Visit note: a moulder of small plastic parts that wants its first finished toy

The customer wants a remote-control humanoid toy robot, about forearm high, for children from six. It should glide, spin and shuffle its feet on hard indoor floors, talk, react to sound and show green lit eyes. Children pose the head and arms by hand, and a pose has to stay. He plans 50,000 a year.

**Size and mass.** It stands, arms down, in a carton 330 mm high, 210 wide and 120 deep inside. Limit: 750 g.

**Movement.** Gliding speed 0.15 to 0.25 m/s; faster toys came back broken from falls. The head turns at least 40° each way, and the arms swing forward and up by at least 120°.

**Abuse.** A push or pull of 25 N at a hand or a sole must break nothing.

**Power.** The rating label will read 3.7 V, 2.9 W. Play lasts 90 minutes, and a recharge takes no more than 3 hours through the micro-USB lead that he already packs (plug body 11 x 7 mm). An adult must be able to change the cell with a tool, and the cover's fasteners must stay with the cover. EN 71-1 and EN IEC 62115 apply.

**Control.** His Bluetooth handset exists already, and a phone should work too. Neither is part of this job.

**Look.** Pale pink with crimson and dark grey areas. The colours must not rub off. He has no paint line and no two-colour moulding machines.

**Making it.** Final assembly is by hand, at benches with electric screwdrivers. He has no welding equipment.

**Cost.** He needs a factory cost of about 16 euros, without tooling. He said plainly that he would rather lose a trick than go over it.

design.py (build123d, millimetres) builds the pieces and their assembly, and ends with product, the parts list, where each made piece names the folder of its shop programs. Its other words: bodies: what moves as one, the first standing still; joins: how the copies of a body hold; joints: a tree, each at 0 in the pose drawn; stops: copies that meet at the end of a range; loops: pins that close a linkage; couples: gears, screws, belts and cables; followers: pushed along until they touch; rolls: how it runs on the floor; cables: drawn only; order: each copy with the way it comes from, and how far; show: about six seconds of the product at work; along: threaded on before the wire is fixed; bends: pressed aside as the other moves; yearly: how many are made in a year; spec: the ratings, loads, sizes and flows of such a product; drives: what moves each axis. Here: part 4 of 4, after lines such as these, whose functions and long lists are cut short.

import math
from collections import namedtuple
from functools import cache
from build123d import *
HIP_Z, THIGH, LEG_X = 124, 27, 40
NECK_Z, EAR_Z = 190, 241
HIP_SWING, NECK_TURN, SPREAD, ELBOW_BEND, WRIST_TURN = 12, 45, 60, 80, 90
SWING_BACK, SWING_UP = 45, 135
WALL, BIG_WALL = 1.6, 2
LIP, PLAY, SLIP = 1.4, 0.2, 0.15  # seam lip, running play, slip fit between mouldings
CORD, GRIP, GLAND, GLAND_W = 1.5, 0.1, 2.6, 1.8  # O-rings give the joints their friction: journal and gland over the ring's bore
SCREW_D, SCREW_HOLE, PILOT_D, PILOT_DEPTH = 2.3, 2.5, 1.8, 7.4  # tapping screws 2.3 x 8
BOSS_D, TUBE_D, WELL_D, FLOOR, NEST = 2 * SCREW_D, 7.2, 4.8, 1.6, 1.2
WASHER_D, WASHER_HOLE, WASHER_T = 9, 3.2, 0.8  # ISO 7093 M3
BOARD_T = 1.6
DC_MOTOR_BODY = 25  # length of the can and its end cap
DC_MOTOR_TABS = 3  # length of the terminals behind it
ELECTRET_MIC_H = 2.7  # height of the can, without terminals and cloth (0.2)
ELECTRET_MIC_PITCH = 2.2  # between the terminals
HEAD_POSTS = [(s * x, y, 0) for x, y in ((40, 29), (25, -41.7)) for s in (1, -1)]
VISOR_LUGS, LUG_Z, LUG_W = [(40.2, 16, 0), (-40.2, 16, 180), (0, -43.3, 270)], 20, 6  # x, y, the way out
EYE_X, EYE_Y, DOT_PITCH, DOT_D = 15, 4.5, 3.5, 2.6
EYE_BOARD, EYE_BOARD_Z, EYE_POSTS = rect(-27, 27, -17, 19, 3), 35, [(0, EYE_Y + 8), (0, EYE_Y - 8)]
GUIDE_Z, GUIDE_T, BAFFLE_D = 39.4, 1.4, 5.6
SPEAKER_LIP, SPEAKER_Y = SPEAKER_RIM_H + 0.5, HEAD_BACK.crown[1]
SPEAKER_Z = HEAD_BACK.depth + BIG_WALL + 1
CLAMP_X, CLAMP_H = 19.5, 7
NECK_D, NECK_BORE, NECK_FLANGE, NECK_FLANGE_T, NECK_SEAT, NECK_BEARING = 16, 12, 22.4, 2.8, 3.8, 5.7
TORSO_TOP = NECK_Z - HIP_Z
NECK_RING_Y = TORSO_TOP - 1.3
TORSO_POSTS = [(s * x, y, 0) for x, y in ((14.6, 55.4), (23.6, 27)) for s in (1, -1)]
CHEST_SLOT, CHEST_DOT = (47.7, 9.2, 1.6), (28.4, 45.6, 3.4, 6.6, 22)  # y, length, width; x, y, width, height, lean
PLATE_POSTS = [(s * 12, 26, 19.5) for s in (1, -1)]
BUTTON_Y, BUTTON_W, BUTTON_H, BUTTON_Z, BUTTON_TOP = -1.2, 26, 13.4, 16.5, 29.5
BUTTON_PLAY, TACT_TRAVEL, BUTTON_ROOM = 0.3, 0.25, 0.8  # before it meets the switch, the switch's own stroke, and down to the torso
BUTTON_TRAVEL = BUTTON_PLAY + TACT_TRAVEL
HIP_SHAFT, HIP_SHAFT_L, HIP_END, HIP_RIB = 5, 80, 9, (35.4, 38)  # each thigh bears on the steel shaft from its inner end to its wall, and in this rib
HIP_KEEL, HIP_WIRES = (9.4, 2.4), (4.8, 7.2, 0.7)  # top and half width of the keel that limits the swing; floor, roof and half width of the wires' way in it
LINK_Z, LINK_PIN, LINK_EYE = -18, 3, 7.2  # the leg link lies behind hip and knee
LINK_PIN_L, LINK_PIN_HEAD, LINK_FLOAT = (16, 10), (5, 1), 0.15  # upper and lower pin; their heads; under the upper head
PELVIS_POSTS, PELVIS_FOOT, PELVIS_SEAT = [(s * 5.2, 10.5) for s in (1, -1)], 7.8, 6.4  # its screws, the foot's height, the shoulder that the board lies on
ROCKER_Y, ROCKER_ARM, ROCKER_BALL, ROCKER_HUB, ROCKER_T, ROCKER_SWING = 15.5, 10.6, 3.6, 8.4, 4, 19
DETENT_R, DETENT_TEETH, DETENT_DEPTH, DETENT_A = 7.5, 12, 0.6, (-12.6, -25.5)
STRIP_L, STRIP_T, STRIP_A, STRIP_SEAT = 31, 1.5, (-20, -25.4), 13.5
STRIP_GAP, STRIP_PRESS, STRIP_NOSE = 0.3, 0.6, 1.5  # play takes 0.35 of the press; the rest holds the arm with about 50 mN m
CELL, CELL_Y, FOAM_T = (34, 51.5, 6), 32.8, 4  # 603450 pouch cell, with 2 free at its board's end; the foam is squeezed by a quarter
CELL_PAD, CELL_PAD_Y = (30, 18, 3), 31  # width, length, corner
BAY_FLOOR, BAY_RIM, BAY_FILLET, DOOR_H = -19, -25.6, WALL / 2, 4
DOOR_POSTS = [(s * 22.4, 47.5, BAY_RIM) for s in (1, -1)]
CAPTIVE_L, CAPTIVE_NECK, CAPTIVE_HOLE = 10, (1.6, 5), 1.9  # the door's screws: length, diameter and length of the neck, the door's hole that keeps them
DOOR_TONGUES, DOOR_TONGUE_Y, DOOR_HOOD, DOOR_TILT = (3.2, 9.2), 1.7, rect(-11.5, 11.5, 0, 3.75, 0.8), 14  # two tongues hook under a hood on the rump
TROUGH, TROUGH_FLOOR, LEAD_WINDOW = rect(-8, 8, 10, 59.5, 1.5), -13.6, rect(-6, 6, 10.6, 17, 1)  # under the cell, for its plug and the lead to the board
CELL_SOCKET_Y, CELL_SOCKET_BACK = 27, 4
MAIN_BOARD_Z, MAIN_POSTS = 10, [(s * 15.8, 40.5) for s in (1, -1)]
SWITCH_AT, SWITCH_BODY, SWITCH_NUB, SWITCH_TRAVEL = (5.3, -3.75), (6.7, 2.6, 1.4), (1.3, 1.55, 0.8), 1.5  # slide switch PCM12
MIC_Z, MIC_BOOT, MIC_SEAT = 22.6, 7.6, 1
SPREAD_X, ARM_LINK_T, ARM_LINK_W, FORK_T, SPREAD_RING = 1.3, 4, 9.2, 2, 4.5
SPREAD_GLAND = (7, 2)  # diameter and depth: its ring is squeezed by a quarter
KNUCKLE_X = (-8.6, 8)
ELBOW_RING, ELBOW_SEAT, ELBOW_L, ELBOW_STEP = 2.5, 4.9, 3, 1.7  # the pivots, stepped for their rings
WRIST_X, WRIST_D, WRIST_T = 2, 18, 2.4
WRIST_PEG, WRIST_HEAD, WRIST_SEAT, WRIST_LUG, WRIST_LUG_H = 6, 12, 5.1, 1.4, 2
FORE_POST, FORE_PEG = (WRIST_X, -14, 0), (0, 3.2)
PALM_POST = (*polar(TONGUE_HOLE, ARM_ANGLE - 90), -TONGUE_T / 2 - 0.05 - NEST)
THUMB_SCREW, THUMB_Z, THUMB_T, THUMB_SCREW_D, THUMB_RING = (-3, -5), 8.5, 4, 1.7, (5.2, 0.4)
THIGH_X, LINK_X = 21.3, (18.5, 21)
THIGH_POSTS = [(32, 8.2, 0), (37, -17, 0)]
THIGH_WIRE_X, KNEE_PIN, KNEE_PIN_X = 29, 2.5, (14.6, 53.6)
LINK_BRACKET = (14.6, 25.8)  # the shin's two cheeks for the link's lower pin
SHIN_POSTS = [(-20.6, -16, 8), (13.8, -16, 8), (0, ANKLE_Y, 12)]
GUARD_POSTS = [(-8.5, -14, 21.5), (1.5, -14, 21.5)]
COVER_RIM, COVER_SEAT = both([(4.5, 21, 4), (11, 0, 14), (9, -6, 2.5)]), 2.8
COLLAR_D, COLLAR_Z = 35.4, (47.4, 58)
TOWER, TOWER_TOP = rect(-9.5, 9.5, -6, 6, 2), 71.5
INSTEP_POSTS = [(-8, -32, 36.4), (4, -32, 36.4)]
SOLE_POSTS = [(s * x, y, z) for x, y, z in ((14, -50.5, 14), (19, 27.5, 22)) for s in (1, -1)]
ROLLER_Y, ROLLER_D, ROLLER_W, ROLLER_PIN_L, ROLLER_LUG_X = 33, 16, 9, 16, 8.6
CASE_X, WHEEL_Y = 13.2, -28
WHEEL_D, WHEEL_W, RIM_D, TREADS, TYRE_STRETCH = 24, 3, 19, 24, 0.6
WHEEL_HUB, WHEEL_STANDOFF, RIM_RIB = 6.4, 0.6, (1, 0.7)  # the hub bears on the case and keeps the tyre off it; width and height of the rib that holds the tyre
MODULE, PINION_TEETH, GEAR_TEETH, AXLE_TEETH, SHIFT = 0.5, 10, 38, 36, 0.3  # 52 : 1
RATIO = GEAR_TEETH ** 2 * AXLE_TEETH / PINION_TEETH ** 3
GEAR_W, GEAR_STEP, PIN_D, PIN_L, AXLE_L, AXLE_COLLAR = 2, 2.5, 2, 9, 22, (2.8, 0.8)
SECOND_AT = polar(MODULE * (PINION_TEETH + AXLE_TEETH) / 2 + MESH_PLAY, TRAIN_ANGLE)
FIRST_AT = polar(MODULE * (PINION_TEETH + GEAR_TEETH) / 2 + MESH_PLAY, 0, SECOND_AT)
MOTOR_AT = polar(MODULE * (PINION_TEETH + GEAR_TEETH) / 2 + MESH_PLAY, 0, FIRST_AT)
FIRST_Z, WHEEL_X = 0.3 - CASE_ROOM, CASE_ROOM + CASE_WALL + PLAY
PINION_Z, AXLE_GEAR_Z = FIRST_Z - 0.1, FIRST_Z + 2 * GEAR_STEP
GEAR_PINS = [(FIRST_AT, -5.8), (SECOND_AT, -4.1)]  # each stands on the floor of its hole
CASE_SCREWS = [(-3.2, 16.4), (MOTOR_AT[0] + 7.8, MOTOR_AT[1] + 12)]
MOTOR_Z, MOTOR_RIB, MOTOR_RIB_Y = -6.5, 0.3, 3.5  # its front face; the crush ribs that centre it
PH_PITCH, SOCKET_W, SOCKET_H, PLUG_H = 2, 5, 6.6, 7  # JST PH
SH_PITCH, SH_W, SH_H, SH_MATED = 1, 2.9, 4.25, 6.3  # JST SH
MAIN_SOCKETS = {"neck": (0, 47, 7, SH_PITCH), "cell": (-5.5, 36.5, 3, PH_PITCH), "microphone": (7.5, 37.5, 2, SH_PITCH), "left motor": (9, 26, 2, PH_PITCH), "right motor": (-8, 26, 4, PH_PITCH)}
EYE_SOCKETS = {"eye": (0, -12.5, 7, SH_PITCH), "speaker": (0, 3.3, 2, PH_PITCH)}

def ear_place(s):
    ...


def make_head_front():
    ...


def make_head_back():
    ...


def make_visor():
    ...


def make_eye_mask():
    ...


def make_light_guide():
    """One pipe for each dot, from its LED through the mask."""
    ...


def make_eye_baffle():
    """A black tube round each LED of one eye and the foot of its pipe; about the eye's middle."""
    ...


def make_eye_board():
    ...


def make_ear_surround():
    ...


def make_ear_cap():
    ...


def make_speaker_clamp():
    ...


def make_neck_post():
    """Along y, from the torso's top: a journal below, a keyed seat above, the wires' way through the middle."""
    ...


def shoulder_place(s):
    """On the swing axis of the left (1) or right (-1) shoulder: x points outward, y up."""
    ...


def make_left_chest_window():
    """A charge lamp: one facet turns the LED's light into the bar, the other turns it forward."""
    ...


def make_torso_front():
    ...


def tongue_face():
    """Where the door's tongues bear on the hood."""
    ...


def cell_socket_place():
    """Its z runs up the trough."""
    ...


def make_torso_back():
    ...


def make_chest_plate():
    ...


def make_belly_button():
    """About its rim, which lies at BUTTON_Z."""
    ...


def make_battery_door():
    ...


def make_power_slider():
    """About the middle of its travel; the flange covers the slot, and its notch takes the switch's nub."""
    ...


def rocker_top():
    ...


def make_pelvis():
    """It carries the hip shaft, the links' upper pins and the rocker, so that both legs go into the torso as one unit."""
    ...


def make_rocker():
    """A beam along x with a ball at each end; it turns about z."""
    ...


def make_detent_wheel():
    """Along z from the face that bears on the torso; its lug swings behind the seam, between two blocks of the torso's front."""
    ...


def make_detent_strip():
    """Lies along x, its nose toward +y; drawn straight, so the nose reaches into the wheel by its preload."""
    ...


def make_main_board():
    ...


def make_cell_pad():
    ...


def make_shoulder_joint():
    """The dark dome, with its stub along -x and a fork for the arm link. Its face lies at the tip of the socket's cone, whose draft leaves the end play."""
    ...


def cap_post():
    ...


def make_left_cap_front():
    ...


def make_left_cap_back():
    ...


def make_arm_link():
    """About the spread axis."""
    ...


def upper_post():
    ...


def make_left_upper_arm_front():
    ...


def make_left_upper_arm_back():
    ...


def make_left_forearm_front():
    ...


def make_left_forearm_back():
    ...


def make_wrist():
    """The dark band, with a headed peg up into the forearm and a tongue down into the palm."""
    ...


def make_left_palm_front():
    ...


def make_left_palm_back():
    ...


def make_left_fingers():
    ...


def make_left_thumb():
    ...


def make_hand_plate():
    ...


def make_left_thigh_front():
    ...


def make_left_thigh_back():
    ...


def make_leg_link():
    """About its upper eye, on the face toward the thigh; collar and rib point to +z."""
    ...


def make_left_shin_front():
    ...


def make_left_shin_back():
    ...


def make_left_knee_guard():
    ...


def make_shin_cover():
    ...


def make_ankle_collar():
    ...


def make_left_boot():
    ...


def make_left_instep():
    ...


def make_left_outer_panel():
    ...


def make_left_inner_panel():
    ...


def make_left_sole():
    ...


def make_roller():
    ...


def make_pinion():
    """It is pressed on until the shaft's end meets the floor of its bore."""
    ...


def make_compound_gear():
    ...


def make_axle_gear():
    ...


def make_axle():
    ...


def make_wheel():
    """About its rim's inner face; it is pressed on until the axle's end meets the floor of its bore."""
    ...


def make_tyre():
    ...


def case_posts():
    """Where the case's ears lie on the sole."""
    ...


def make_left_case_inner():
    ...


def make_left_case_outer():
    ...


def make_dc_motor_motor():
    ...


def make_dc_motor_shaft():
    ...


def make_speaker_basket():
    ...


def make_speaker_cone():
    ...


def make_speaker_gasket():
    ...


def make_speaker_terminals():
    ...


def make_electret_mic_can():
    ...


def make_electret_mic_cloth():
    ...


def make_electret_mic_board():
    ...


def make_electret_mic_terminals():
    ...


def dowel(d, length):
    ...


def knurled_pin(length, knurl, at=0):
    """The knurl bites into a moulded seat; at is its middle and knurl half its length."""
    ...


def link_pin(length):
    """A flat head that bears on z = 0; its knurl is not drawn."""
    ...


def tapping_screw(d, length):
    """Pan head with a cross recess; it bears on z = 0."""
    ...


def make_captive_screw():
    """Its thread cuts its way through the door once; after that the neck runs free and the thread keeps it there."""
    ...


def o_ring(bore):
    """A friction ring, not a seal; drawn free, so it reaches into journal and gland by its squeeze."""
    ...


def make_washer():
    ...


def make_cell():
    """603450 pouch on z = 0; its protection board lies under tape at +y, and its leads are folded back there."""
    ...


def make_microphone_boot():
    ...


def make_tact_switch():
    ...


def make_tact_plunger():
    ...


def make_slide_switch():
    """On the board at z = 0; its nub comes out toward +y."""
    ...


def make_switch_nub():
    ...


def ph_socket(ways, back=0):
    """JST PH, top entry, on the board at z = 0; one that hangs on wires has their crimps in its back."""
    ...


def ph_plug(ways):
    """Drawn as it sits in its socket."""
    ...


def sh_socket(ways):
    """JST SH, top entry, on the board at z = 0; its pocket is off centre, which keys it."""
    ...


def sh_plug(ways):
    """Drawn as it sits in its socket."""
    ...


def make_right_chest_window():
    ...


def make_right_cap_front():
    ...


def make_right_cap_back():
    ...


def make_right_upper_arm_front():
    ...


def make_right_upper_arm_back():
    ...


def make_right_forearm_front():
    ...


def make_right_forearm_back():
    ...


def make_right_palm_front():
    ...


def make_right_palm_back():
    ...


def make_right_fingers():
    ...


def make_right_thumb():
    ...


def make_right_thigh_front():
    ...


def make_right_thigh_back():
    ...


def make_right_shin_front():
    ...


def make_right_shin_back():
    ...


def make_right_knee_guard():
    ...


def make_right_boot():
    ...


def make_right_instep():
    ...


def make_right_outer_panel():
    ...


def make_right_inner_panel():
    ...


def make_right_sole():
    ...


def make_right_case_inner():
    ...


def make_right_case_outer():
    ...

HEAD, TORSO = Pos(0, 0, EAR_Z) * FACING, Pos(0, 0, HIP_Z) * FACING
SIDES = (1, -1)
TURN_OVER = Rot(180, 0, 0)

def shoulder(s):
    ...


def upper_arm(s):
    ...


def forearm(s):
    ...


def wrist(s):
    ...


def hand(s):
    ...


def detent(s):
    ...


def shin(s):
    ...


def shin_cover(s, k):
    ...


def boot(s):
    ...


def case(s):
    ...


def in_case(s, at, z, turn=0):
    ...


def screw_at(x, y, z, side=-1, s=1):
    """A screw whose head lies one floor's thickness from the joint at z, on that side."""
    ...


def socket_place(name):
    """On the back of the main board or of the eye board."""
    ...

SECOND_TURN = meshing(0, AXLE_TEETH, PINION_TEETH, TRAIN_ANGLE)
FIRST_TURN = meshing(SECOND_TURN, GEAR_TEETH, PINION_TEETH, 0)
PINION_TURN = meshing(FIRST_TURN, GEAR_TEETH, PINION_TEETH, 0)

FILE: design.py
SWITCH = TORSO * Pos(*SWITCH_AT, MAIN_BOARD_Z) * TURN_OVER
ROCKER = TORSO * Pos(0, ROCKER_Y) * Rot(-90, 0, 0)
CELL_SOCKET = TORSO * cell_socket_place()
TACT = TORSO * Pos(0, BUTTON_Y, MAIN_BOARD_Z + BOARD_T)
MICROPHONE = TORSO * Pos(0, CHEST_SLOT[0], MIC_Z - ELECTRET_MIC_H)
SPEAKER_SEAT = HEAD * Pos(0, SPEAKER_Y, SPEAKER_Z)
SPEAKER = SPEAKER_SEAT * Rot(0, 180, 0)
CELL_PLACE = TORSO * Pos(0, CELL_Y, BAY_FLOOR) * Rot(0, 180, 0)
EAR_TIP, COVER_TIP = -BIG_WALL - 0.05, -COVER_SEAT - 0.05

if __name__ == "__main__":
    screw, long_screw, short_screw, small_screw = tapping_screw(SCREW_D, 8), tapping_screw(SCREW_D, 10), tapping_screw(SCREW_D, 6), tapping_screw(THUMB_SCREW_D, 6)
    washer, ear_surround, ear_cap, cover = make_washer(), make_ear_surround(), make_ear_cap(), make_shin_cover()
    dome, detent_wheel, strip, arm_link, wrist_band, hand_plate = make_shoulder_joint(), make_detent_wheel(), make_detent_strip(), make_arm_link(), make_wrist(), make_hand_plate()
    leg_link, collar, roller, motor, shaft = make_leg_link(), make_ankle_collar(), make_roller(), make_dc_motor_motor(), make_dc_motor_shaft()
    pinion, gear, axle_gear, axle, wheel, tyre = make_pinion(), make_compound_gear(), make_axle_gear(), make_axle(), make_wheel(), make_tyre()
    knee_pin, gear_pin, roller_pin = dowel(KNEE_PIN, KNEE_PIN_X[1] - KNEE_PIN_X[0]), knurled_pin(PIN_L, 2), knurled_pin(ROLLER_PIN_L, 3)
    spread_ring, elbow_ring, wrist_ring, neck_socket, neck_plug = o_ring(SPREAD_RING), o_ring(ELBOW_RING), o_ring(WRIST_PEG), sh_socket(7), sh_plug(7)
    socket, plug, cell_plug, captive_screw, baffle, upper_pin, lower_pin = ph_socket(2), ph_plug(2), ph_plug(3), make_captive_screw(), make_eye_baffle(), *map(link_pin, LINK_PIN_L)
    assembly = Compound(children=[
        TORSO * make_torso_front(),  # Torso front-1
        TORSO * make_torso_back(),  # Torso back-1
        *[TORSO * screw_at(*post) * screw for post in TORSO_POSTS],  # Torso screw
        TORSO * make_chest_plate(),  # Chest plate-1
        *[TORSO * screw_at(*post) * screw for post in PLATE_POSTS],  # Plate screw
        TORSO * Pos(0, 0, BUTTON_Z) * make_belly_button(),  # Belly button-1
        TORSO * Pos(0, 0, MAIN_BOARD_Z) * make_main_board(),  # Main board-1
        *[TORSO * screw_at(x, y, MAIN_BOARD_Z + BOARD_T) * screw for x, y in MAIN_POSTS],  # Board screw
        TACT * make_tact_switch(),  # Tact switch-1
        TACT * make_tact_plunger(),  # Tact plunger-1
        SWITCH * make_slide_switch(),  # Slide switch-1
        SWITCH * Pos(SWITCH_TRAVEL / 2, 0) * make_switch_nub(),  # Switch nub-1
        TORSO * Pos(SWITCH_AT[0] + SWITCH_TRAVEL / 2, 0) * make_power_slider(),  # Power slider-1
        TORSO * make_left_chest_window(),  # Left chest window-1
        TORSO * make_right_chest_window(),  # Right chest window-1
        *[socket_place(name) * socket for name in ("left motor", "speaker")],  # Socket
        *[socket_place(name) * plug for name in ("left motor", "speaker")],  # Plug
        socket_place("right motor") * ph_socket(4),  # Wide socket-1
        socket_place("right motor") * ph_plug(4),  # Wide plug-1
        socket_place("microphone") * sh_socket(2),  # Microphone socket-1
        socket_place("microphone") * sh_plug(2),  # Microphone plug-1
        *[socket_place(name) * neck_socket for name in ("neck", "eye")],  # Neck socket
        *[socket_place(name) * neck_plug for name in ("neck", "eye")],  # Neck plug
        socket_place("cell") * ph_socket(3),  # Supply socket-1
        CELL_SOCKET * ph_socket(3, CELL_SOCKET_BACK),  # Cell socket-1
        *[place * cell_plug for place in (socket_place("cell"), CELL_SOCKET)],  # Supply plug
        MICROPHONE * make_electret_mic_can(),  # Microphone can-1
        MICROPHONE * make_electret_mic_cloth(),  # Microphone cloth-1
        MICROPHONE * make_electret_mic_board(),  # Microphone board-1
        MICROPHONE * make_electret_mic_terminals(),  # Microphone terminals-1
        MICROPHONE * make_microphone_boot(),  # Microphone boot-1
        TORSO * Pos(0, CELL_PAD_Y, BAY_RIM - DOOR_H + WALL) * make_cell_pad(),  # Cell pad-1
        CELL_PLACE * make_cell(),  # Cell-1
        TORSO * make_battery_door(),  # Battery door-1
        *[TORSO * screw_at(*post) * captive_screw for post in DOOR_POSTS],  # Door screw
        TORSO * make_pelvis(),  # Pelvis-1
        *[TORSO * screw_at(x, y, MAIN_BOARD_Z - NEST) * screw for x, y in PELVIS_POSTS],  # Pelvis screw
        TORSO * Rot(0, 90, 0) * Pos(0, 0, -HIP_SHAFT_L / 2) * dowel(HIP_SHAFT, HIP_SHAFT_L),  # Hip shaft-1
        *[TORSO * Pos(s * (LINK_X[1] + LINK_FLOAT), 0, LINK_Z) * Rot(0, s * 90, 0) * upper_pin for s in SIDES],  # Upper link pin
        ROCKER * make_rocker(),  # Rocker-1
        ROCKER * Pos(0, 0, rocker_top() - ROCKER_Y) * washer,  # Rocker washer-1
        ROCKER * Pos(0, 0, rocker_top() - ROCKER_Y + WASHER_T) * screw,  # Rocker screw-1
        *[TORSO * shoulder_place(s) * Pos(sum(STRIP_A) / 2, -DETENT_R - STRIP_GAP) * Rot(0, 90, 0) * strip for s in SIDES],  # Detent strip

        TORSO * Pos(0, TORSO_TOP) * make_neck_post(),  # Neck post-1
        TORSO * Pos(0, NECK_RING_Y) * Rot(90, 0, 0) * o_ring(NECK_D),  # Neck ring-1
        HEAD * make_head_front(),  # Head front-1
        HEAD * make_head_back(),  # Head back-1
        *[HEAD * screw_at(*post) * screw for post in HEAD_POSTS],  # Head screw
        HEAD * make_visor(),  # Visor-1
        HEAD * make_eye_mask(),  # Eye mask-1
        *[HEAD * screw_at(x, y, LUG_Z - FLOOR) * long_screw for x, y, _ in VISOR_LUGS],  # Visor screw
        HEAD * make_light_guide(),  # Light guide-1
        HEAD * Pos(0, 0, EYE_BOARD_Z - BOARD_T) * make_eye_board(),  # Eye board-1
        *[HEAD * screw_at(x, y, EYE_BOARD_Z) * screw for x, y in EYE_POSTS],  # Eye screw
        *[HEAD * Pos(s * EYE_X, EYE_Y, (EYE_BOARD_Z + GUIDE_Z) / 2) * Rot(0, 90 - 90 * s, 0) * baffle for s in SIDES],  # Eye baffle
        SPEAKER * make_speaker_basket(),  # Speaker basket-1
        SPEAKER * make_speaker_cone(),  # Speaker cone-1
        SPEAKER * make_speaker_gasket(),  # Speaker gasket-1
        SPEAKER * make_speaker_terminals(),  # Speaker terminals-1
        SPEAKER_SEAT * Pos(0, 0, SPEAKER_LIP) * make_speaker_clamp(),  # Speaker clamp-1
        *[SPEAKER_SEAT * Pos(s * CLAMP_X, 0, SPEAKER_LIP + CLAMP_H) * screw for s in SIDES],  # Speaker screw
        *[HEAD * ear_place(s) * ear_surround for s in SIDES],  # Ear surround
        *[HEAD * ear_place(s) * ear_cap for s in SIDES],  # Ear cap
        *[HEAD * ear_place(s) * Pos(0, 0, EAR_TIP - WASHER_T) * washer for s in SIDES],  # Ear washer
        *[HEAD * ear_place(s) * Pos(0, 0, EAR_TIP - WASHER_T) * TURN_OVER * screw for s in SIDES],  # Ear screw

        *[TORSO * shoulder_place(s) * dome for s in SIDES],  # Shoulder joint
        *[detent(s) * detent_wheel for s in SIDES],  # Detent wheel
        *[detent(s) * screw_at(0, 0, 3, 1) * screw for s in SIDES],  # Detent screw
        shoulder(1) * make_left_cap_front(),  # Left cap front-1
        shoulder(1) * make_left_cap_back(),  # Left cap back-1
        shoulder(-1) * make_right_cap_front(),  # Right cap front-1
        shoulder(-1) * make_right_cap_back(),  # Right cap back-1
        *[shoulder(s) * screw_at(*cap_post(), s=s) * screw for s in SIDES],  # Cap screw
        *[shoulder(s) * Pos(s * SPREAD_X, 0) * arm_link for s in SIDES],  # Arm link
        *[shoulder(s) * Pos(s * SPREAD_X, 0, (ARM_LINK_T - SPREAD_GLAND[1]) / 2) * spread_ring for s in SIDES],  # Spread ring
        upper_arm(1) * make_left_upper_arm_front(),  # Left upper arm front-1
        upper_arm(1) * make_left_upper_arm_back(),  # Left upper arm back-1
        upper_arm(-1) * make_right_upper_arm_front(),  # Right upper arm front-1
        upper_arm(-1) * make_right_upper_arm_back(),  # Right upper arm back-1
        *[upper_arm(s) * screw_at(*upper_post(), s=s) * screw for s in SIDES],  # Upper arm screw
        forearm(1) * make_left_forearm_front(),  # Left forearm front-1
        forearm(1) * make_left_forearm_back(),  # Left forearm back-1
        forearm(-1) * make_right_forearm_front(),  # Right forearm front-1
        forearm(-1) * make_right_forearm_back(),  # Right forearm back-1
        *[forearm(s) * screw_at(*FORE_POST, s=s) * screw for s in SIDES],  # Forearm screw
        *[forearm(s) * Pos(s * (x + k * (ELBOW_L + (PLAY - ELBOW_STEP) / 2)), 0) * Rot(0, 90, 0) * elbow_ring for s in SIDES for x, k in zip(KNUCKLE_X, (-1, 1))],  # Elbow ring
        *[wrist(s) * wrist_band for s in SIDES],  # Wrist
        *[wrist(s) * Pos(0, WRIST_T + PLAY + GLAND_W / 2) * Rot(90, 0, 0) * wrist_ring for s in SIDES],  # Wrist ring
        hand(1) * make_left_palm_front(),  # Left palm front-1
        hand(1) * make_left_palm_back(),  # Left palm back-1
        hand(1) * make_left_fingers(),  # Left fingers-1
        hand(1) * Pos(0, 0, THUMB_Z) * make_left_thumb(),  # Left thumb-1
        hand(-1) * make_right_palm_front(),  # Right palm front-1
        hand(-1) * make_right_palm_back(),  # Right palm back-1
        hand(-1) * make_right_fingers(),  # Right fingers-1
        hand(-1) * Pos(0, 0, THUMB_Z) * make_right_thumb(),  # Right thumb-1
        *[hand(s) * Rot(0, 90 - 90 * s, 0) * hand_plate for s in SIDES],  # Hand plate
        *[hand(s) * screw_at(*PALM_POST, s=s) * screw for s in SIDES],  # Palm screw
        *[hand(s) * screw_at(*THUMB_SCREW, THUMB_Z, 1, s) * small_screw for s in SIDES],  # Thumb screw

        TORSO * make_left_thigh_front(),  # Left thigh front-1
        TORSO * make_left_thigh_back(),  # Left thigh back-1
        TORSO * make_right_thigh_front(),  # Right thigh front-1
        TORSO * make_right_thigh_back(),  # Right thigh back-1
        *[TORSO * screw_at(*post, s=s) * screw for s in SIDES for post in THIGH_POSTS],  # Thigh screw
        *[TORSO * Pos(s * KNEE_PIN_X[0], -THIGH) * Rot(0, s * 90, 0) * knee_pin for s in SIDES],  # Knee pin
        *[TORSO * Pos(s * LINK_X[1], 0, LINK_Z) * Rot(0, -s * 90, 0) * leg_link for s in SIDES],  # Leg link
        *[TORSO * Pos(s * LINK_BRACKET[0], -THIGH, LINK_Z) * Rot(0, -s * 90, 0) * lower_pin for s in SIDES],  # Lower link pin
        shin(1) * make_left_shin_front(),  # Left shin front-1
        shin(1) * make_left_shin_back(),  # Left shin back-1
        shin(1) * make_left_knee_guard(),  # Left knee guard-1
        shin(-1) * make_right_shin_front(),  # Right shin front-1
        shin(-1) * make_right_shin_back(),  # Right shin back-1
        shin(-1) * make_right_knee_guard(),  # Right knee guard-1
        *[shin(s) * screw_at(*post, s=s) * screw for s in SIDES for post in SHIN_POSTS],  # Shin screw
        *[shin(s) * screw_at(*post, s=s) * screw for s in SIDES for post in GUARD_POSTS],  # Guard screw
        *[shin_cover(s, k) * cover for s in SIDES for k in (0, 1)],  # Shin cover
        *[shin_cover(s, k) * Pos(0, 0, COVER_TIP - WASHER_T) * washer for s in SIDES for k in (0, 1)],  # Cover washer
        *[shin_cover(s, k) * Pos(0, 0, COVER_TIP - WASHER_T) * TURN_OVER * short_screw for s in SIDES for k in (0, 1)],  # Cover screw
        *[boot(s) * Pos(0, 0, COLLAR_Z[0]) * collar for s in SIDES],  # Ankle collar
        boot(1) * make_left_boot(),  # Left boot-1
        boot(1) * make_left_instep(),  # Left instep-1
        boot(1) * make_left_outer_panel(),  # Left outer panel-1
        boot(1) * make_left_inner_panel(),  # Left inner panel-1
        boot(1) * make_left_sole(),  # Left sole-1
        boot(-1) * make_right_boot(),  # Right boot-1
        boot(-1) * make_right_instep(),  # Right instep-1
        boot(-1) * make_right_outer_panel(),  # Right outer panel-1
        boot(-1) * make_right_inner_panel(),  # Right inner panel-1
        boot(-1) * make_right_sole(),  # Right sole-1
        *[boot(s) * screw_at(*post, s=s) * screw for s in SIDES for post in INSTEP_POSTS],  # Instep screw
        *[boot(s) * screw_at(*post, s=s) * screw for s in SIDES for post in SOLE_POSTS],  # Sole screw
        *[boot(s) * Pos(0, ROLLER_Y, ROLLER_D / 2) * Rot(0, 90, 0) * roller for s in SIDES],  # Roller
        *[boot(s) * Pos(s * ROLLER_LUG_X, ROLLER_Y, ROLLER_D / 2) * Rot(0, -s * 90, 0) * roller_pin for s in SIDES],  # Roller pin

        case(1) * make_left_case_inner(),  # Left case inner-1
        case(1) * make_left_case_outer(),  # Left case outer-1
        case(-1) * make_right_case_inner(),  # Right case inner-1
        case(-1) * make_right_case_outer(),  # Right case outer-1
        *[in_case(s, at, FLOOR) * screw for s in SIDES for at in CASE_SCREWS],  # Case screw
        *[boot(s) * screw_at(*post, 1, s) * screw for s in SIDES for post in case_posts()],  # Drive screw
        *[in_case(s, MOTOR_AT, MOTOR_Z, 90) * motor for s in SIDES],  # Motor
        *[in_case(s, MOTOR_AT, MOTOR_Z) * shaft for s in SIDES],  # Motor shaft
        *[in_case(s, MOTOR_AT, PINION_Z, PINION_TURN) * pinion for s in SIDES],  # Pinion
        *[in_case(s, at, floor) * gear_pin for s in SIDES for at, floor in GEAR_PINS],  # Gear pin
        *[in_case(s, at, z, turn) * gear for s in SIDES for at, z, turn in ((FIRST_AT, FIRST_Z, FIRST_TURN), (SECOND_AT, FIRST_Z + GEAR_STEP, SECOND_TURN))],  # Compound gear
        *[in_case(s, (0, 0), AXLE_GEAR_Z) * axle_gear for s in SIDES],  # Axle gear
        *[in_case(s, (0, 0), 0) * axle for s in SIDES],  # Axle
        *[case(s) * Rot(90 - 90 * k, 0, 0) * Pos(0, 0, WHEEL_X + WHEEL_STANDOFF) * wheel for s in SIDES for k in (s, -s)],  # Wheel
        *[case(s) * Rot(90 - 90 * k, 0, 0) * Pos(0, 0, WHEEL_X + WHEEL_STANDOFF) * tyre for s in SIDES for k in (s, -s)],  # Tyre
    ])


# ======== The product

PINK, CRIMSON, DARK, WHITE = "#ecc6d4 plastic", "#c41e46 plastic", "#333335 plastic", "#f0eee6 plastic"
POM = "acetal (POM)"
NAMES = {1: "Left", -1: "Right"}
LEFT, RIGHT, FRONT, BACK, UP, DOWN = [1, 0, 0], [-1, 0, 0], [0, -1, 0], [0, 1, 0], [0, 0, 1], [0, 0, -1]


def made(name, finish, material="ABS", **more):
    return {name: {"folder": name.lower().replace(" ", "_"), "material": material, "finish": finish, **more}}


def bought(names, what, **more):
    return {name: {"bought": what, **more} for name in names.split(", ")}


def copies(name, count):
    return [f"{name}-{k + 1}" for k in range(count)]


def own(s, name, count=1):
    """One side's copies of a piece that both sides use."""
    return copies(name, 2 * count)[:count] if s > 0 else copies(name, 2 * count)[count:]


def one(s, name):
    return own(s, name)[0]


def handed(s, *names):
    return [f"{NAMES[s]} {name}-1" for name in names]


def named(s, word):
    return f"{NAMES[s].lower()} {word}"


def point(place, x=0, y=0, z=0):
    return [round(v, 3) for v in (place * Pos(x, y, z)).position]


def way(place, x=0, y=0, z=0):
    return [round(v, 5) for v in (place * Pos(x, y, z)).position - place.position]


pieces = {}
for name, finish, material in [
        ("Torso front", PINK, "ABS"), ("Torso back", PINK, "ABS"), ("Chest plate", CRIMSON, "ABS"), ("Belly button", PINK, "ABS"), ("Battery door", CRIMSON, "ABS"),
        ("Power slider", DARK, "ABS"), ("Pelvis", PINK, "ABS"), ("Rocker", WHITE, POM), ("Cell pad", "black foam", "foam"), ("Main board", "green", "FR4"), ("Eye board", "green", "FR4"),
        ("Neck post", PINK, POM), ("Head front", PINK, "ABS"), ("Head back", PINK, "ABS"), ("Visor", "clear smoked black", "PC"), ("Eye mask", "#040404 plastic", "ABS"),
        ("Light guide", "#58c878 plastic", "PS"), ("Eye baffle", "#040404 plastic", "ABS"), ("Speaker clamp", PINK, "ABS"), ("Ear surround", CRIMSON, "ABS"), ("Ear cap", "#48484a plastic", "ABS"),
        ("Shoulder joint", DARK, POM), ("Detent wheel", WHITE, "PA6"), ("Arm link", CRIMSON, POM), ("Wrist", DARK, POM), ("Hand plate", CRIMSON, "ABS"),
        ("Leg link", PINK, POM), ("Shin cover", PINK, "ABS"), ("Ankle collar", DARK, "ABS"), ("Roller", PINK, POM),
        ("Pinion", WHITE, POM), ("Compound gear", WHITE, POM), ("Axle gear", WHITE, POM), ("Axle", "nickel", "cold-heading steel C10C"),
        ("Wheel", CRIMSON, "ABS"), ("Tyre", "#7c1226 rubber", "TPE")]:
    pieces |= made(name, finish, material)
pieces |= made("Detent strip", WHITE, POM, flexible=True)
for side in NAMES.values():
    pieces |= made(f"{side} chest window", "clear smoked black", "PC")
    for finish, names in ((PINK, "cap front, cap back, upper arm front, upper arm back, palm front, palm back, fingers, thumb, thigh front, thigh back, knee guard, boot, sole"),
                          (CRIMSON, "forearm front, forearm back, shin front, shin back, instep, outer panel, inner panel, case inner, case outer")):
        for name in names.split(", "):
            pieces |= made(f"{side} {name}", finish)
MOTOR = "small brushed DC motor 130, 3.7 V, 13000 rpm"
LOUDSPEAKER, CAPSULE = "small loudspeaker 28 x 5, 8 ohm, 0.5 W", "electret microphone capsule 6 x 2.7, solder pads, -42 dB"
SPEAKER_PARTS, CAPSULE_PARTS = [f"Speaker {part}-1" for part in ("basket", "cone", "gasket", "terminals")], [f"Microphone {part}-1" for part in ("can", "cloth", "board", "terminals")]
TACT_SWITCH = "two-terminal SMD key switch 1TS009, 6 mm square, 5 high, 1.6 N"
PH_KINDS, SH_KINDS = [("", 2), ("supply ", 3), ("wide ", 4)], [("Microphone", 2), ("Neck", 7)]
SLIDE_SWITCH = "SMD slide switch PCM12, SPDT, 0.3 A, 1.5 travel"

for group in [
        bought("Torso screw, Plate screw, Board screw, Pelvis screw, Rocker screw, Head screw, Eye screw, Speaker screw, Ear screw, Detent screw, Cap screw, Upper arm screw, Forearm screw, "
               "Palm screw, Thigh screw, Shin screw, Guard screw, Instep screw, Sole screw, Case screw, Drive screw", "TAPPING 2.3x8"),
        bought("Visor screw", "TAPPING 2.3x10"), bought("Cover screw", "TAPPING 2.3x6"), bought("Thumb screw", "TAPPING 1.7x6"),
        bought("Door screw", f"captive pan head tapping screw {SCREW_D} x {CAPTIVE_L}, necked to {CAPTIVE_NECK[0]} for {CAPTIVE_NECK[1]} under the head", material="steel", finish="nickel", grams=0.38,
               threads=[{"male": True, "d": SCREW_D, "pitch": -1, "from": [0, 0, -CAPTIVE_NECK[1]], "to": [0, 0, -CAPTIVE_L]}]),
        bought("Hip shaft", f"ISO2338 {HIP_SHAFT}x{HIP_SHAFT_L}"),
        *(bought(f"{name} link pin", f"flat head steel pin {LINK_PIN} x {length}, knurled {where}", material="steel", finish="nickel", grams=round(0.055 * length + 0.15, 2))
          for name, length, where in zip(("Upper", "Lower"), LINK_PIN_L, ("at its tip", "under its head"))),
        bought("Ear washer, Cover washer, Rocker washer", "large or penny washer ISO7093 M3, 9 x 0.8, zinc steel", material="steel", finish="zinc steel", grams=0.35),
        *(bought(f"{name} ring", f"ORING {bore}x{CORD}") for name, bore in (("Neck", NECK_D), ("Spread", SPREAD_RING), ("Elbow", ELBOW_RING), ("Wrist", WRIST_PEG))),
        bought("Knee pin", f"ISO2338 {KNEE_PIN}x{round(KNEE_PIN_X[1] - KNEE_PIN_X[0])}"),
        *(bought(name, f"steel pin {PIN_D} x {length}, knurled at one end", material="steel", finish="nickel", grams=round(0.024 * length, 2)) for name, length in (("Gear pin", PIN_L), ("Roller pin", ROLLER_PIN_L))),
        bought("Motor", MOTOR, material="steel", finish="zinc steel", grams=16.6), bought("Motor shaft", MOTOR, material="steel", finish="steel", grams=0.27),
        bought("Tact switch", TACT_SWITCH, material="pa6", finish="black plastic", grams=0.25), bought("Tact plunger", TACT_SWITCH, material="pom", finish="grey plastic", grams=0.03),
        bought("Slide switch", SLIDE_SWITCH, material="pa6", finish="steel", grams=0.08), bought("Switch nub", SLIDE_SWITCH, material="pa6", finish="black plastic", grams=0.003),
        bought("Cell", "lithium polymer pouch cell 603450, 3.7 V, 1200 mAh, 2 C, with protection board, 10 k NTC thermistor, three leads", material="foil pouch, lithium polymer", finish="silver foil", grams=21.6),
        bought("Speaker basket", LOUDSPEAKER, material="zinc steel", finish="zinc steel", grams=5.2), bought("Speaker gasket", LOUDSPEAKER, material="grey board", finish="grey", grams=0.08),
        bought("Speaker cone", LOUDSPEAKER, material="paper or polyester film", finish="black", grams=0.16, flexible=True),
        bought("Speaker terminals", LOUDSPEAKER, material="epoxy board with solder pads", finish="green", grams=0.03),
        bought("Microphone can", CAPSULE, material="aluminium", finish="aluminium", grams=0.16), bought("Microphone cloth", CAPSULE, material="polyester cloth", finish="black", grams=0.001),
        bought("Microphone board", CAPSULE, material="glass epoxy board", finish="green", grams=0.084), bought("Microphone terminals", CAPSULE, material="tinned copper", finish="tin", grams=0.004),
        bought("Microphone boot", "silicone holder for 6 mm microphone capsules", material="silicone", finish="black rubber", grams=0.05),
        bought("Cell socket", "wire-to-wire receptacle for JST PH plugs, 3 ways, 2 A", material="pa6", finish="white plastic", grams=0.4),
        *(bought(f"{name}socket".capitalize(), f"JST PH header B{ways}B-PH-SM4-TB, {ways} ways, 2 A", material="pa6", finish="white plastic", grams=0.1 * ways) for name, ways in PH_KINDS),
        *(bought(f"{name}plug".capitalize(), f"JST PH crimp plug PHR-{ways}, {ways} ways, 2 A", material="pa6", finish="white plastic", grams=0.06 * ways) for name, ways in PH_KINDS),
        *(bought(f"{name} socket", f"JST SH header BM0{ways}B-SRSS-TB, {ways} ways, 1 A", material="pa6", finish="white plastic", grams=0.02 * ways + 0.02) for name, ways in SH_KINDS),
        *(bought(f"{name} plug", f"JST SH crimp plug SHR-0{ways}V-S, {ways} ways, 1 A", material="pa6", finish="white plastic", grams=0.015 * ways) for name, ways in SH_KINDS)]:
    pieces |= group

bodies_of = {
    "torso": ["Torso front-1"],
    "head": ["Neck post-1", "Neck ring-1", "Head front-1", "Head back-1", "Visor-1", "Eye mask-1", "Light guide-1", "Eye board-1", "Neck socket-2", "Neck plug-2", "Socket-2", "Plug-2", *SPEAKER_PARTS, "Speaker clamp-1",
             *copies("Head screw", 4), *copies("Visor screw", 3), *(copy for name in ("Eye baffle", "Eye screw", "Speaker screw", "Ear surround", "Ear cap", "Ear washer", "Ear screw") for copy in copies(name, 2))],
    "rocker": ["Rocker-1"], "slider": ["Power slider-1", "Switch nub-1"], "button": ["Belly button-1"], "plunger": ["Tact plunger-1"]}
joints = [
    {"name": "neck", "type": "hinge", "on": "torso", "moves": "head", "at": [0, 0, NECK_Z], "axis": UP, "range": [-NECK_TURN, NECK_TURN], "holds_by": ["Neck ring-1", "Torso back-1"]},
    {"name": "rocker", "type": "hinge", "on": "torso", "moves": "rocker", "at": point(TORSO, 0, ROCKER_Y), "axis": UP, "range": [-ROCKER_SWING, ROCKER_SWING]},
    {"name": "power", "type": "slide", "on": "torso", "moves": "slider", "at": point(SWITCH), "axis": RIGHT, "range": [0, SWITCH_TRAVEL], "holds_by": ["Switch nub-1", "Slide switch-1"]},  # drawn switched on
    {"name": "button", "type": "slide", "on": "torso", "moves": "button", "at": point(TACT), "axis": BACK, "range": [0, BUTTON_TRAVEL]},
    {"name": "plunger", "type": "slide", "on": "torso", "moves": "plunger", "at": point(TACT), "axis": BACK, "range": [0, TACT_TRAVEL]}]
stops = [{"joint": "neck", "at": end, "between": ["Neck post-1", "Torso back-1"]} for end in (-NECK_TURN, NECK_TURN)]  # the other lug meets the torso front at the same time
stops += [{"joint": "power", "at": end, "between": ["Power slider-1", "Torso front-1"]} for end in (0, SWITCH_TRAVEL)]
MAIN_PLUGS = {"Plug-1": "Socket-1", "Wide plug-1": "Wide socket-1", "Microphone plug-1": "Microphone socket-1", "Neck plug-1": "Neck socket-1", "Supply plug-1": "Supply socket-1"}
EYE_PLUGS = {"Neck plug-2": "Neck socket-2", "Plug-2": "Socket-2"}
joins = [["Neck ring-1", "Neck post-1", "press"], ["Microphone boot-1", "Torso front-1", "press"], ["Microphone can-1", "Microphone boot-1", "press"],
         ["Cell pad-1", "Battery door-1", "glue"],  # the pad is self-adhesive foam; the cell only lies under it
         ["Cell socket-1", "Torso back-1", "press"], ["Supply plug-2", "Cell socket-1", "press"], *([a, b, "press"] for a, b in (MAIN_PLUGS | EYE_PLUGS).items()),
         *([copy, "Main board-1", "solder"] for copy in ("Tact switch-1", "Slide switch-1", *MAIN_PLUGS.values())), *([copy, "Eye board-1", "solder"] for copy in EYE_PLUGS.values())]
loops, couples, drives, bends = [], [], [], []
for s in SIDES:
    n = lambda word: named(s, word)
    first, second = own(s, "Compound gear", 2)
    bodies_of |= {
        n("shoulder"): [one(s, "Shoulder joint"), one(s, "Detent wheel"), one(s, "Detent screw"), one(s, "Cap screw"), *handed(s, "cap front", "cap back")],
        n("upper arm"): [one(s, "Arm link"), one(s, "Spread ring"), one(s, "Upper arm screw"), *handed(s, "upper arm front", "upper arm back")],
        n("forearm"): [one(s, "Forearm screw"), *own(s, "Elbow ring", 2), *handed(s, "forearm front", "forearm back")],
        n("hand"): [one(s, "Wrist"), one(s, "Wrist ring"), one(s, "Hand plate"), one(s, "Palm screw"), one(s, "Thumb screw"), *handed(s, "palm front", "palm back", "fingers", "thumb")],
        n("thigh"): [*handed(s, "thigh front", "thigh back"), *own(s, "Thigh screw", 2), one(s, "Knee pin")],
        n("link"): own(s, "Leg link"),
        n("shin"): [*handed(s, "shin front", "shin back", "knee guard", "boot", "instep", "outer panel", "inner panel", "sole", "case inner", "case outer"),
                    *own(s, "Shin screw", 3), *own(s, "Sole screw", 4), one(s, "Ankle collar"), one(s, "Lower link pin"), one(s, "Roller pin"), one(s, "Motor"),
                    *(copy for name in ("Guard screw", "Shin cover", "Cover washer", "Cover screw", "Instep screw", "Case screw", "Drive screw", "Gear pin") for copy in own(s, name, 2))],
        n("wheels"): [one(s, "Axle"), one(s, "Axle gear"), *own(s, "Wheel", 2), *own(s, "Tyre", 2)],
        n("second gear"): [second], n("first gear"): [first], n("rotor"): [one(s, "Motor shaft"), one(s, "Pinion")], n("roller"): own(s, "Roller")}
    hinge = lambda name, on, moves, at, axis, **more: {"name": n(name), "type": "hinge", "on": on, "moves": n(moves), "at": at, "axis": axis, **more}
    upper_front, upper_back, fore_front, fore_back, cap_front, thigh_front, thigh_back = handed(s, "upper arm front", "upper arm back", "forearm front", "forearm back", "cap front", "thigh front", "thigh back")
    swing = [-HIP_SWING, HIP_SWING]
    joints += [
        hinge("swing", "torso", "shoulder", point(shoulder(s)), way(TORSO * shoulder_place(s), -s), range=[-SWING_BACK, SWING_UP], holds_by=[one(s, "Detent strip"), one(s, "Detent wheel")]),
        hinge("spread", n("shoulder"), "upper arm", point(shoulder(s), s * SPREAD_X), [0, -s, 0], range=[0, SPREAD], holds_by=[one(s, "Spread ring"), cap_front]),
        hinge("elbow", n("upper arm"), "forearm", point(forearm(s)), way(forearm(s), -1), range=[0, ELBOW_BEND], holds_by=[own(s, "Elbow ring", 2)[0], upper_back]),
        hinge("wrist", n("forearm"), "hand", point(wrist(s)), way(wrist(s), 0, s), range=[-WRIST_TURN, WRIST_TURN], holds_by=[one(s, "Wrist ring"), fore_back]),
        hinge("hip", "torso", "thigh", point(TORSO, s * THIGH_X), RIGHT, range=swing, holds_by="load"),  # the wheels under the feet swing and hold the legs
        hinge("knee", n("thigh"), "shin", point(shin(s)), LEFT, range=swing),
        hinge("link", "torso", "link", point(TORSO, s * LINK_X[0], 0, LINK_Z), RIGHT, range=swing),
        hinge("wheels", n("shin"), "wheels", point(case(s)), LEFT),
        *(hinge(name, n("shin"), name, point(case(s), *at), LEFT) for name, at in (("second gear", SECOND_AT), ("first gear", FIRST_AT), ("rotor", MOTOR_AT))),
        hinge("roller", n("shin"), "roller", point(boot(s), 0, ROLLER_Y, ROLLER_D / 2), LEFT)]
    for joint, ends, pairs in (("swing", (-SWING_BACK, SWING_UP), [[one(s, "Detent wheel"), "Torso front-1"]] * 2), ("spread", (0, SPREAD), [[one(s, "Arm link"), cap_front]] * 2),
                               ("elbow", (0, ELBOW_BEND), [[fore_back, upper_back], [fore_front, upper_front]]), ("wrist", (-WRIST_TURN, WRIST_TURN), [[one(s, "Wrist"), fore_front]] * 2),
                               ("hip", swing, [[thigh_front, "Torso front-1"], [thigh_back, "Torso back-1"]])):
        stops += [{"joint": n(joint), "at": end, "between": pair} for end, pair in zip(ends, pairs)]
    loops += [{"between": [n("link"), n("shin")], "at": point(TORSO, s * LINK_X[0], -THIGH, LINK_Z), "axis": LEFT},
              {"between": [n("thigh"), "rocker"], "type": "slot", "at": point(TORSO, s * ROCKER_ARM, ROCKER_Y),
               "axis": way(TORSO, s * ROCKER_ARM, ROCKER_Y), "along": way(TORSO, -s * ROCKER_Y, ROCKER_ARM)}]
    couples += [{"follows": n("second gear"), "drive": n("wheels"), "ratio": -AXLE_TEETH / PINION_TEETH, "between": [second, one(s, "Axle gear")]},
                {"follows": n("first gear"), "drive": n("second gear"), "ratio": -GEAR_TEETH / PINION_TEETH, "between": [first, second]},
                {"follows": n("rotor"), "drive": n("first gear"), "ratio": -GEAR_TEETH / PINION_TEETH, "between": [one(s, "Pinion"), first]}]
    # 0.9 mN m at 9000 rpm and 1.05 mN m at the bridge's 0.5 A limit, through 52 : 1 at 73 %; the tyres slip at 15 mN m
    drives.append({"joint": n("wheels"), "by": [one(s, "Motor"), one(s, "Motor shaft")], "rated": 0.034, "peak": 0.04, "speed": round(9000 * 6 / RATIO), "brake": False})
    bends.append([one(s, "Detent strip"), one(s, "Detent wheel")])
    joins += [[one(s, "Spread ring"), one(s, "Arm link"), "press"], [one(s, "Wrist ring"), one(s, "Wrist"), "press"], *([copy, fore_front, "press"] for copy in own(s, "Elbow ring", 2)),
              [one(s, "Upper link pin"), "Pelvis-1", "press"], [one(s, "Lower link pin"), *handed(s, "shin back"), "press"],
              [one(s, "Motor"), *handed(s, "case inner"), "press"], [*handed(s, "chest window"), "Torso front-1", "glue"],
              [one(s, "Pinion"), one(s, "Motor shaft"), "press"], [one(s, "Axle gear"), one(s, "Axle"), "press"], [one(s, "Roller pin"), *handed(s, "sole"), "press"],
              *([copy, one(s, "Axle"), "press"] for copy in own(s, "Wheel", 2)), *([a, b, "press"] for a, b in zip(own(s, "Tyre", 2), own(s, "Wheel", 2))),
              *([copy, *handed(s, "case inner"), "press"] for copy in own(s, "Gear pin", 2)), *([copy, *handed(s, "boot"), "glue"] for copy in handed(s, "outer panel", "inner panel"))]  # solvent cement on the panels' pegs


def put(what, source=None, travel=40):
    return {"put": [what] if isinstance(what, str) else what} | ({"from": source, "travel": travel} if source else {})


def stretched(ring):
    """An O-ring that is opened to pass a flange."""
    return {"put": [ring], "in_place": "opened"}


def group(name, *steps):
    return {"group": name, "steps": list(steps)}


def keyed_cover(name, place, cover, washer, screw, *under):
    return group(name, put(cover), *(put(copy, way(place, z=-1), 20) for copy in (*under, washer, screw)))


def arm_steps(s):
    n, h = lambda word: named(s, word), lambda name: handed(s, name)
    inward = way(TORSO * shoulder_place(s), -1)
    rings = [put(ring, way(forearm(s), k * s), 10) for ring, k in zip(own(s, "Elbow ring", 2), (-1, 1))]
    return [group(n("link"), put(own(s, "Arm link")), put(own(s, "Spread ring"), FRONT, 10)),
            group(n("hand"), put(h("palm front")), put(h("thumb"), FRONT), put(own(s, "Thumb screw"), FRONT), put(h("fingers"), BACK), put(own(s, "Wrist"), BACK),
                  put(own(s, "Hand plate"), BACK), put(h("palm back"), BACK), put(own(s, "Palm screw"), BACK), stretched(one(s, "Wrist ring"))),
            group(n("forearm"), put(h("forearm front")), put("@" + n("hand"), BACK), put(h("forearm back"), BACK), put(own(s, "Forearm screw"), BACK), *rings),
            group(n("arm"), put(h("upper arm front")), put("@" + n("forearm"), BACK), put("@" + n("link"), BACK), put(h("upper arm back"), BACK), put(own(s, "Upper arm screw"), BACK),
                  put(own(s, "Shoulder joint"), inward), put(own(s, "Detent wheel"), inward), put(own(s, "Detent screw"), inward),
                  put(h("cap front"), FRONT), put(h("cap back"), BACK), put(own(s, "Cap screw"), BACK))]


def leg_steps(s):
    n, h, out, inward = lambda word: named(s, word), lambda name: handed(s, name), [s, 0, 0], [-s, 0, 0]
    first, second = own(s, "Compound gear", 2)
    wheels = [group(n(f"wheel {k}"), put(hub), put(ring, source, 12)) for k, hub, ring, source in zip((1, 2), own(s, "Wheel", 2), own(s, "Tyre", 2), (out, inward))]
    covers = [keyed_cover(n(f"cover {k}"), shin_cover(s, k), *(own(s, name, 2)[k] for name in ("Shin cover", "Cover washer", "Cover screw"))) for k in (0, 1)]
    return [*wheels, *covers,
            group(n("motor"), put([one(s, "Motor"), one(s, "Motor shaft")]), put(own(s, "Pinion"), out, 15)),
            group(n("axle"), put(own(s, "Axle")), put(own(s, "Axle gear"), out, 20)),
            group(n("drive"), put(h("case inner")), put("@" + n("motor"), out, 50), put(own(s, "Gear pin", 2), out, 20), put(first, out, 20), put(second, out, 20), put("@" + n("axle"), out, 30),
                  put(h("case outer"), out, 25), put(own(s, "Case screw", 2), out, 20), put("@" + n("wheel 1"), out, 15), put("@" + n("wheel 2"), inward, 40)),
            group(n("sole"), put(h("sole")), put(own(s, "Roller"), UP), put(own(s, "Roller pin"), out, 50), put("@" + n("drive"), UP), put(own(s, "Drive screw", 2), UP)),
            group(n("boot"), put(h("boot")), put(h("instep"), UP, 60), put(own(s, "Instep screw", 2), DOWN), put(h("outer panel"), out, 20), put(h("inner panel"), inward, 20),
                  put("@" + n("sole"), DOWN, 45), put(own(s, "Sole screw", 4), DOWN), put(own(s, "Ankle collar"), UP)),
            group(n("leg"), put(h("shin front")), put(h("knee guard"), FRONT), put(own(s, "Guard screw", 2), BACK), put("@" + n("cover 0"), BACK), put("@" + n("cover 1"), BACK),
                  put("@" + n("boot"), BACK, 100), put(h("thigh front"), BACK, 50), put(own(s, "Knee pin"), BACK), put(h("thigh back"), BACK, 50), put(own(s, "Thigh screw", 2), BACK),
                  put(h("shin back"), BACK, 50), put(own(s, "Shin screw", 3), BACK, 50), put(own(s, "Leg link"), BACK, 20), put(own(s, "Lower link pin"), inward, 20))]


# Sockets and the switch are reflowed with the boards' other parts, and each wire is laid in before its shells close; the steps leave that out
order = [
    *leg_steps(1), *leg_steps(-1), *arm_steps(1), *arm_steps(-1),
    group("legs", put("Pelvis-1"), put("Hip shaft-1", LEFT, 55), put("@left leg", LEFT), put("Upper link pin-1", LEFT, 45), put("@right leg", RIGHT), put("Upper link pin-2", RIGHT, 45),
          put("Rocker-1", UP, 15), put("Rocker washer-1", UP, 10), put("Rocker screw-1", UP, 15)),
    *(keyed_cover(named(s, "ear"), HEAD * ear_place(s), *(one(s, name) for name in ("Ear cap", "Ear washer", "Ear screw", "Ear surround"))) for s in SIDES),
    group("eye board", put("Eye board-1"), put([*EYE_PLUGS.values()], BACK)),
    group("face", put("Eye mask-1"), put("Light guide-1", BACK, 60), put(copies("Eye baffle", 2), BACK, 60), put("@eye board", BACK, 60), put(copies("Eye screw", 2), BACK, 60)),
    group("head back", put("Head back-1"), put(SPEAKER_PARTS, FRONT, 60), put("Speaker clamp-1", FRONT, 60), put(copies("Speaker screw", 2), FRONT, 60)),
    group("head", put("Head front-1"), put("Visor-1", BACK, 60), put("@face", BACK, 60), put(copies("Visor screw", 3), BACK), put("@left ear", BACK, 50), put("@right ear", BACK, 50),
          put("Neck post-1", BACK), put([*EYE_PLUGS], BACK, 50), put("@head back", BACK), put(copies("Head screw", 4), BACK, 60), stretched("Neck ring-1")),
    group("main board", put("Main board-1"), put(["Tact switch-1", "Tact plunger-1"], FRONT), put(["Slide switch-1", "Switch nub-1"], BACK), put([*MAIN_PLUGS.values()], BACK)),
    group("door", put("Battery door-1"), put("Cell pad-1", FRONT)),
    group("cell lead", put("Cell socket-1"), put("Supply plug-2", UP, 10)),
    group("microphone", put(CAPSULE_PARTS), put("Microphone boot-1", FRONT, 10)),
    put("Torso front-1"), put("Belly button-1", FRONT), put("Chest plate-1", FRONT), put(copies("Plate screw", 2), BACK), put("@microphone", BACK),
    put(["Left chest window-1", "Right chest window-1"], BACK), put("@main board", BACK), put(copies("Board screw", 2), BACK), put("Power slider-1", BACK), put(copies("Detent strip", 2), BACK),
    put("@legs", BACK, 100), put(copies("Pelvis screw", 2), BACK), put("@left arm", BACK, 60), put("@right arm", BACK, 60), put("@head", BACK, 80), put([*MAIN_PLUGS], BACK),
    put("Torso back-1", BACK, 60), put(copies("Torso screw", 4), BACK), put("@cell lead", BACK), put("Cell-1", BACK),
    {"put": ["@door"], "turn": {"at": point(TORSO, 0, DOOR_HOOD[2][1], tongue_face()), "axis": LEFT, "angle": -DOOR_TILT}, "path": [way(TORSO, 0, 4, -1), [0, 30, 0]]},
    put(copies("Door screw", 2), BACK)]


def wire(d, colour, *stations):
    """stations: body, place, a point in it and the wire's heading there."""
    return {"d": d, "finish": f"{colour} pvc", "through": [[body, point(place, *at), way(place, *heading)] for body, place, at, heading in stations]}


def at_plug(name, k, heading=1):
    """Where the k-th wire enters a plug on one of the boards, or with -1 leaves it."""
    _, _, ways, pitch = (MAIN_SOCKETS | EYE_SOCKETS)[name]
    return "torso" if name in MAIN_SOCKETS else "head", socket_place(name), ((k - (ways - 1) / 2) * pitch, 0, PLUG_H + 1 if pitch == PH_PITCH else SH_MATED), (0, 0, -heading)


def motor_wire(s, k):
    n, e = lambda word: named(s, word), 1.2 * (k - 0.5)
    x, y, z = CASE_X + MOTOR_Z - DC_MOTOR_BODY - DC_MOTOR_TABS, WHEEL_Y + MOTOR_AT[0], WHEEL_D / 2 + MOTOR_AT[1] + 13.2 * (k - 0.5)
    keel = sum(HIP_WIRES[:2]) / 2 + e
    return wire(1, ("black", "red")[k], (n("shin"), boot(s), (s * x, y, z), (-s, 0, 0)), (n("shin"), boot(s), (s * (x - 4.5 + e), y + 2 * e, z + 5.5), (0, 0, 1)),
                (n("shin"), boot(s), (s * -15, 2 + e, 39), (s, -0.2, 0.4)), (n("shin"), boot(s), (s * -5.8, e, 50), (0, 0, 1)), (n("shin"), boot(s), (s * -5.8, e, TOWER_TOP), (0, 0, 1)),
                (n("thigh"), TORSO, (s * (THIGH_WIRE_X + e), -35, -4), (0, 1, 0)), (n("thigh"), TORSO, (s * (THIGH_WIRE_X + e), -2, -4.2), (0, 1, 0)),
                (n("thigh"), TORSO, (s * (THIGH_X + WALL), keel, 0), (-s, 0, 0)), (n("thigh"), TORSO, (s * HIP_END, keel, 0), (-s, 0, 0)),
                ("torso", TORSO, (s * (4.8 + e), 8.5 + e, -5), (0, 0.6, -1)), ("torso", TORSO, (s * (6 + e), 18, -8), (0, 1, 0)), at_plug(n("motor"), k if s > 0 else 2 - k))


def neck_wire(k, colour):
    """Ways 0 to 4 feed the eyes, 5 and 6 the speaker's socket on the eye board."""
    x = 0.9 * (k - 3)
    return wire(0.8, colour, at_plug("neck", k, -1), ("torso", TORSO, (x, 53, -1), (0, 1, 0)), ("torso", TORSO, (x, TORSO_TOP - 5, -1), (0, 1, 0)),
                ("head", TORSO, (x, TORSO_TOP + 7, -1), (0, 1, 0)), ("head", HEAD, (x, -26, 4), (0, 1, 0.5)), at_plug("eye", k))


def supply_wires(k, colour):
    """From the cell along the trough to its plug, and from that plug's socket through the window to the board."""
    x, along = PH_PITCH * (k - 1), TROUGH_FLOOR - SOCKET_W / 2
    return [wire(1.2, colour, ("torso", TORSO, (x, CELL_Y + 23.5, BAY_FLOOR - 1.2), (0, 0, 1)), ("torso", TORSO, (x, CELL_Y + 19, along), (0, -1, 0)), ("torso", CELL_SOCKET, (x, 0, PLUG_H + 1), (0, 0, -1))),
            wire(1.2, colour, ("torso", CELL_SOCKET, (x, 0, -CELL_SOCKET_BACK), (0, 0, -1)), ("torso", TORSO, (x, 17.5, along), (0, -1, 0)), ("torso", TORSO, (x, 13.3, TROUGH_FLOOR + 1.5), (0, 0, 1)),
                 ("torso", TORSO, (x, 17.5, -8), (0, 1, 0)), ("torso", TORSO, (x - 3, 29, -6.5), (-0.4, 1, 0.3)), at_plug("cell", k))]


# Supply: the cell (3.7 V, 1.2 Ah, 2.4 A, protected, with a thermistor) is plugged in under its door; three wires lead on to the main board.
# Running draws 0.8 A. Peak 1.55 A: motors 2 x 0.5, radio 0.35, amplifier 0.16, eyes 0.04.
# VSYS, 3.7 V, behind a 2 A fuse and the slide switch's MOSFET: H-bridges, amplifier and regulator. With USB plugged in, a second MOSFET parts the cell from it and USB feeds it, at 4.7 V.
# USB, 5 V, 0.7 A: TP4056 charger at 0.5 A, only between 0 and 45 C at the cell; the controller keeps the motors off meanwhile, and ends a charge after 4 hours. The chest windows show charging and full.
# 3V3, 0.5 A, from the regulator: controller module, microphone stage (behind its own filter), eye board (14 LEDs of 3 mA).
# Controller: ESP32-C3 module, programmed through the USB socket; its Bluetooth radio takes the commands of the handset or of a phone, which are not part of the robot.
# Motors: HR8833, one bridge each, limited to 0.5 A; two wires through hip, thigh, shin and ankle. No brakes or encoders.
# Speaker: PAM8302, kept to 0.5 W by the controller, neck wires 5 and 6. Eyes: two 74HC595, neck wires 0 to 4. Microphone: two wires to an ADC input.
# Belly button: tact switch on the board, to an input; it stops and starts the programme.
cables = [
    *(motor_wire(s, k) for s in SIDES for k in (0, 1)),
    *(neck_wire(k, colour) for k, colour in enumerate(("red", "black", "yellow", "green", "blue", "white", "grey"))),
    *(wire(0.9, colour, at_plug("speaker", k, -1), ("head", HEAD, (2.3 * (k - 0.5), -4, 0), (0, -0.3, -1)), ("head", HEAD, (2.6 * (k - 0.5), SPEAKER_Y - 9, SPEAKER_Z + 3.9), (0, 0, -1)))
      for k, colour in enumerate(("white", "grey"))),
    *(lead for k, colour in enumerate(("red", "yellow", "black")) for lead in supply_wires(k, colour)),
    *(wire(0.7, colour, ("torso", MICROPHONE, (ELECTRET_MIC_PITCH * (k - 0.5), 0, -0.2), (0, 0, -1)), ("torso", TORSO, (5 + k, 43 + k, 16.6), (1, -0.7, 0)), ("torso", TORSO, (17, 32.5 + k, 16), (1, -0.2, -0.2)),
           ("torso", TORSO, (21, 32 + k, 11), (0, 0, -1)), ("torso", TORSO, (19, 32 + k, 1), (-0.5, 0, -1)), ("torso", TORSO, (11 + k, 35 + k, -1.5), (-1, 0.3, 0)), at_plug("microphone", k)) for k, colour in enumerate(("red", "black")))]

product = {
    "name": "Crazon 1801 Zero Robot, remote-controlled humanoid toy",
    "yearly": 50000,
    "pieces": pieces, "bodies": bodies_of, "joins": joins, "joints": joints, "stops": stops, "loops": loops, "couples": couples, "bends": bends, "drives": drives,
    "followers": [{"joint": "plunger", "between": ["Tact plunger-1", "Belly button-1"], "toward": -1}],
    "rolls": {"along": FRONT, "wheels": [[named(s, joint), one(s, name) if name == "Roller" else own(s, name, 2)[0]] for s in SIDES for joint, name in (("wheels", "Tyre"), ("roller", "Roller"))]},
    "cables": cables, "order": order,
    "show": [{"light": True, "move": {"button": BUTTON_TRAVEL}, "seconds": 0.3},
             {"move": {"button": 0, "left hip": 11, "roll": 30, "neck": 30, "left swing": -30, "right swing": 60, "right elbow": 60}, "seconds": 1},
             {"move": {"left hip": -11, "roll": 60, "neck": -30, "left swing": 60, "right swing": -30, "left elbow": 60, "right elbow": 0}, "seconds": 1.2},
             {"move": {"left hip": 0, "roll": 150, "neck": 0, "left swing": 0, "right swing": 0, "left elbow": 0, "left spread": 55, "right spread": 55, "left wrist": 80, "right wrist": 80}, "seconds": 1.3},
             {"move": {"roll": 200, "left swing": 120, "right swing": 120, "left spread": 20, "right spread": 20, "left elbow": 30, "right elbow": 30, "left wrist": -60, "right wrist": -60}, "seconds": 1.2},
             {"move": {"roll": 120, **{named(s, joint): 0 for s in SIDES for joint in ("swing", "spread", "elbow", "wrist")}}, "seconds": 1.2}],
    "spec": {"size": [190, None, 300], "grams": 650, "volts": 3.7, "watts": 2.9, "run_hours": 1.5}}
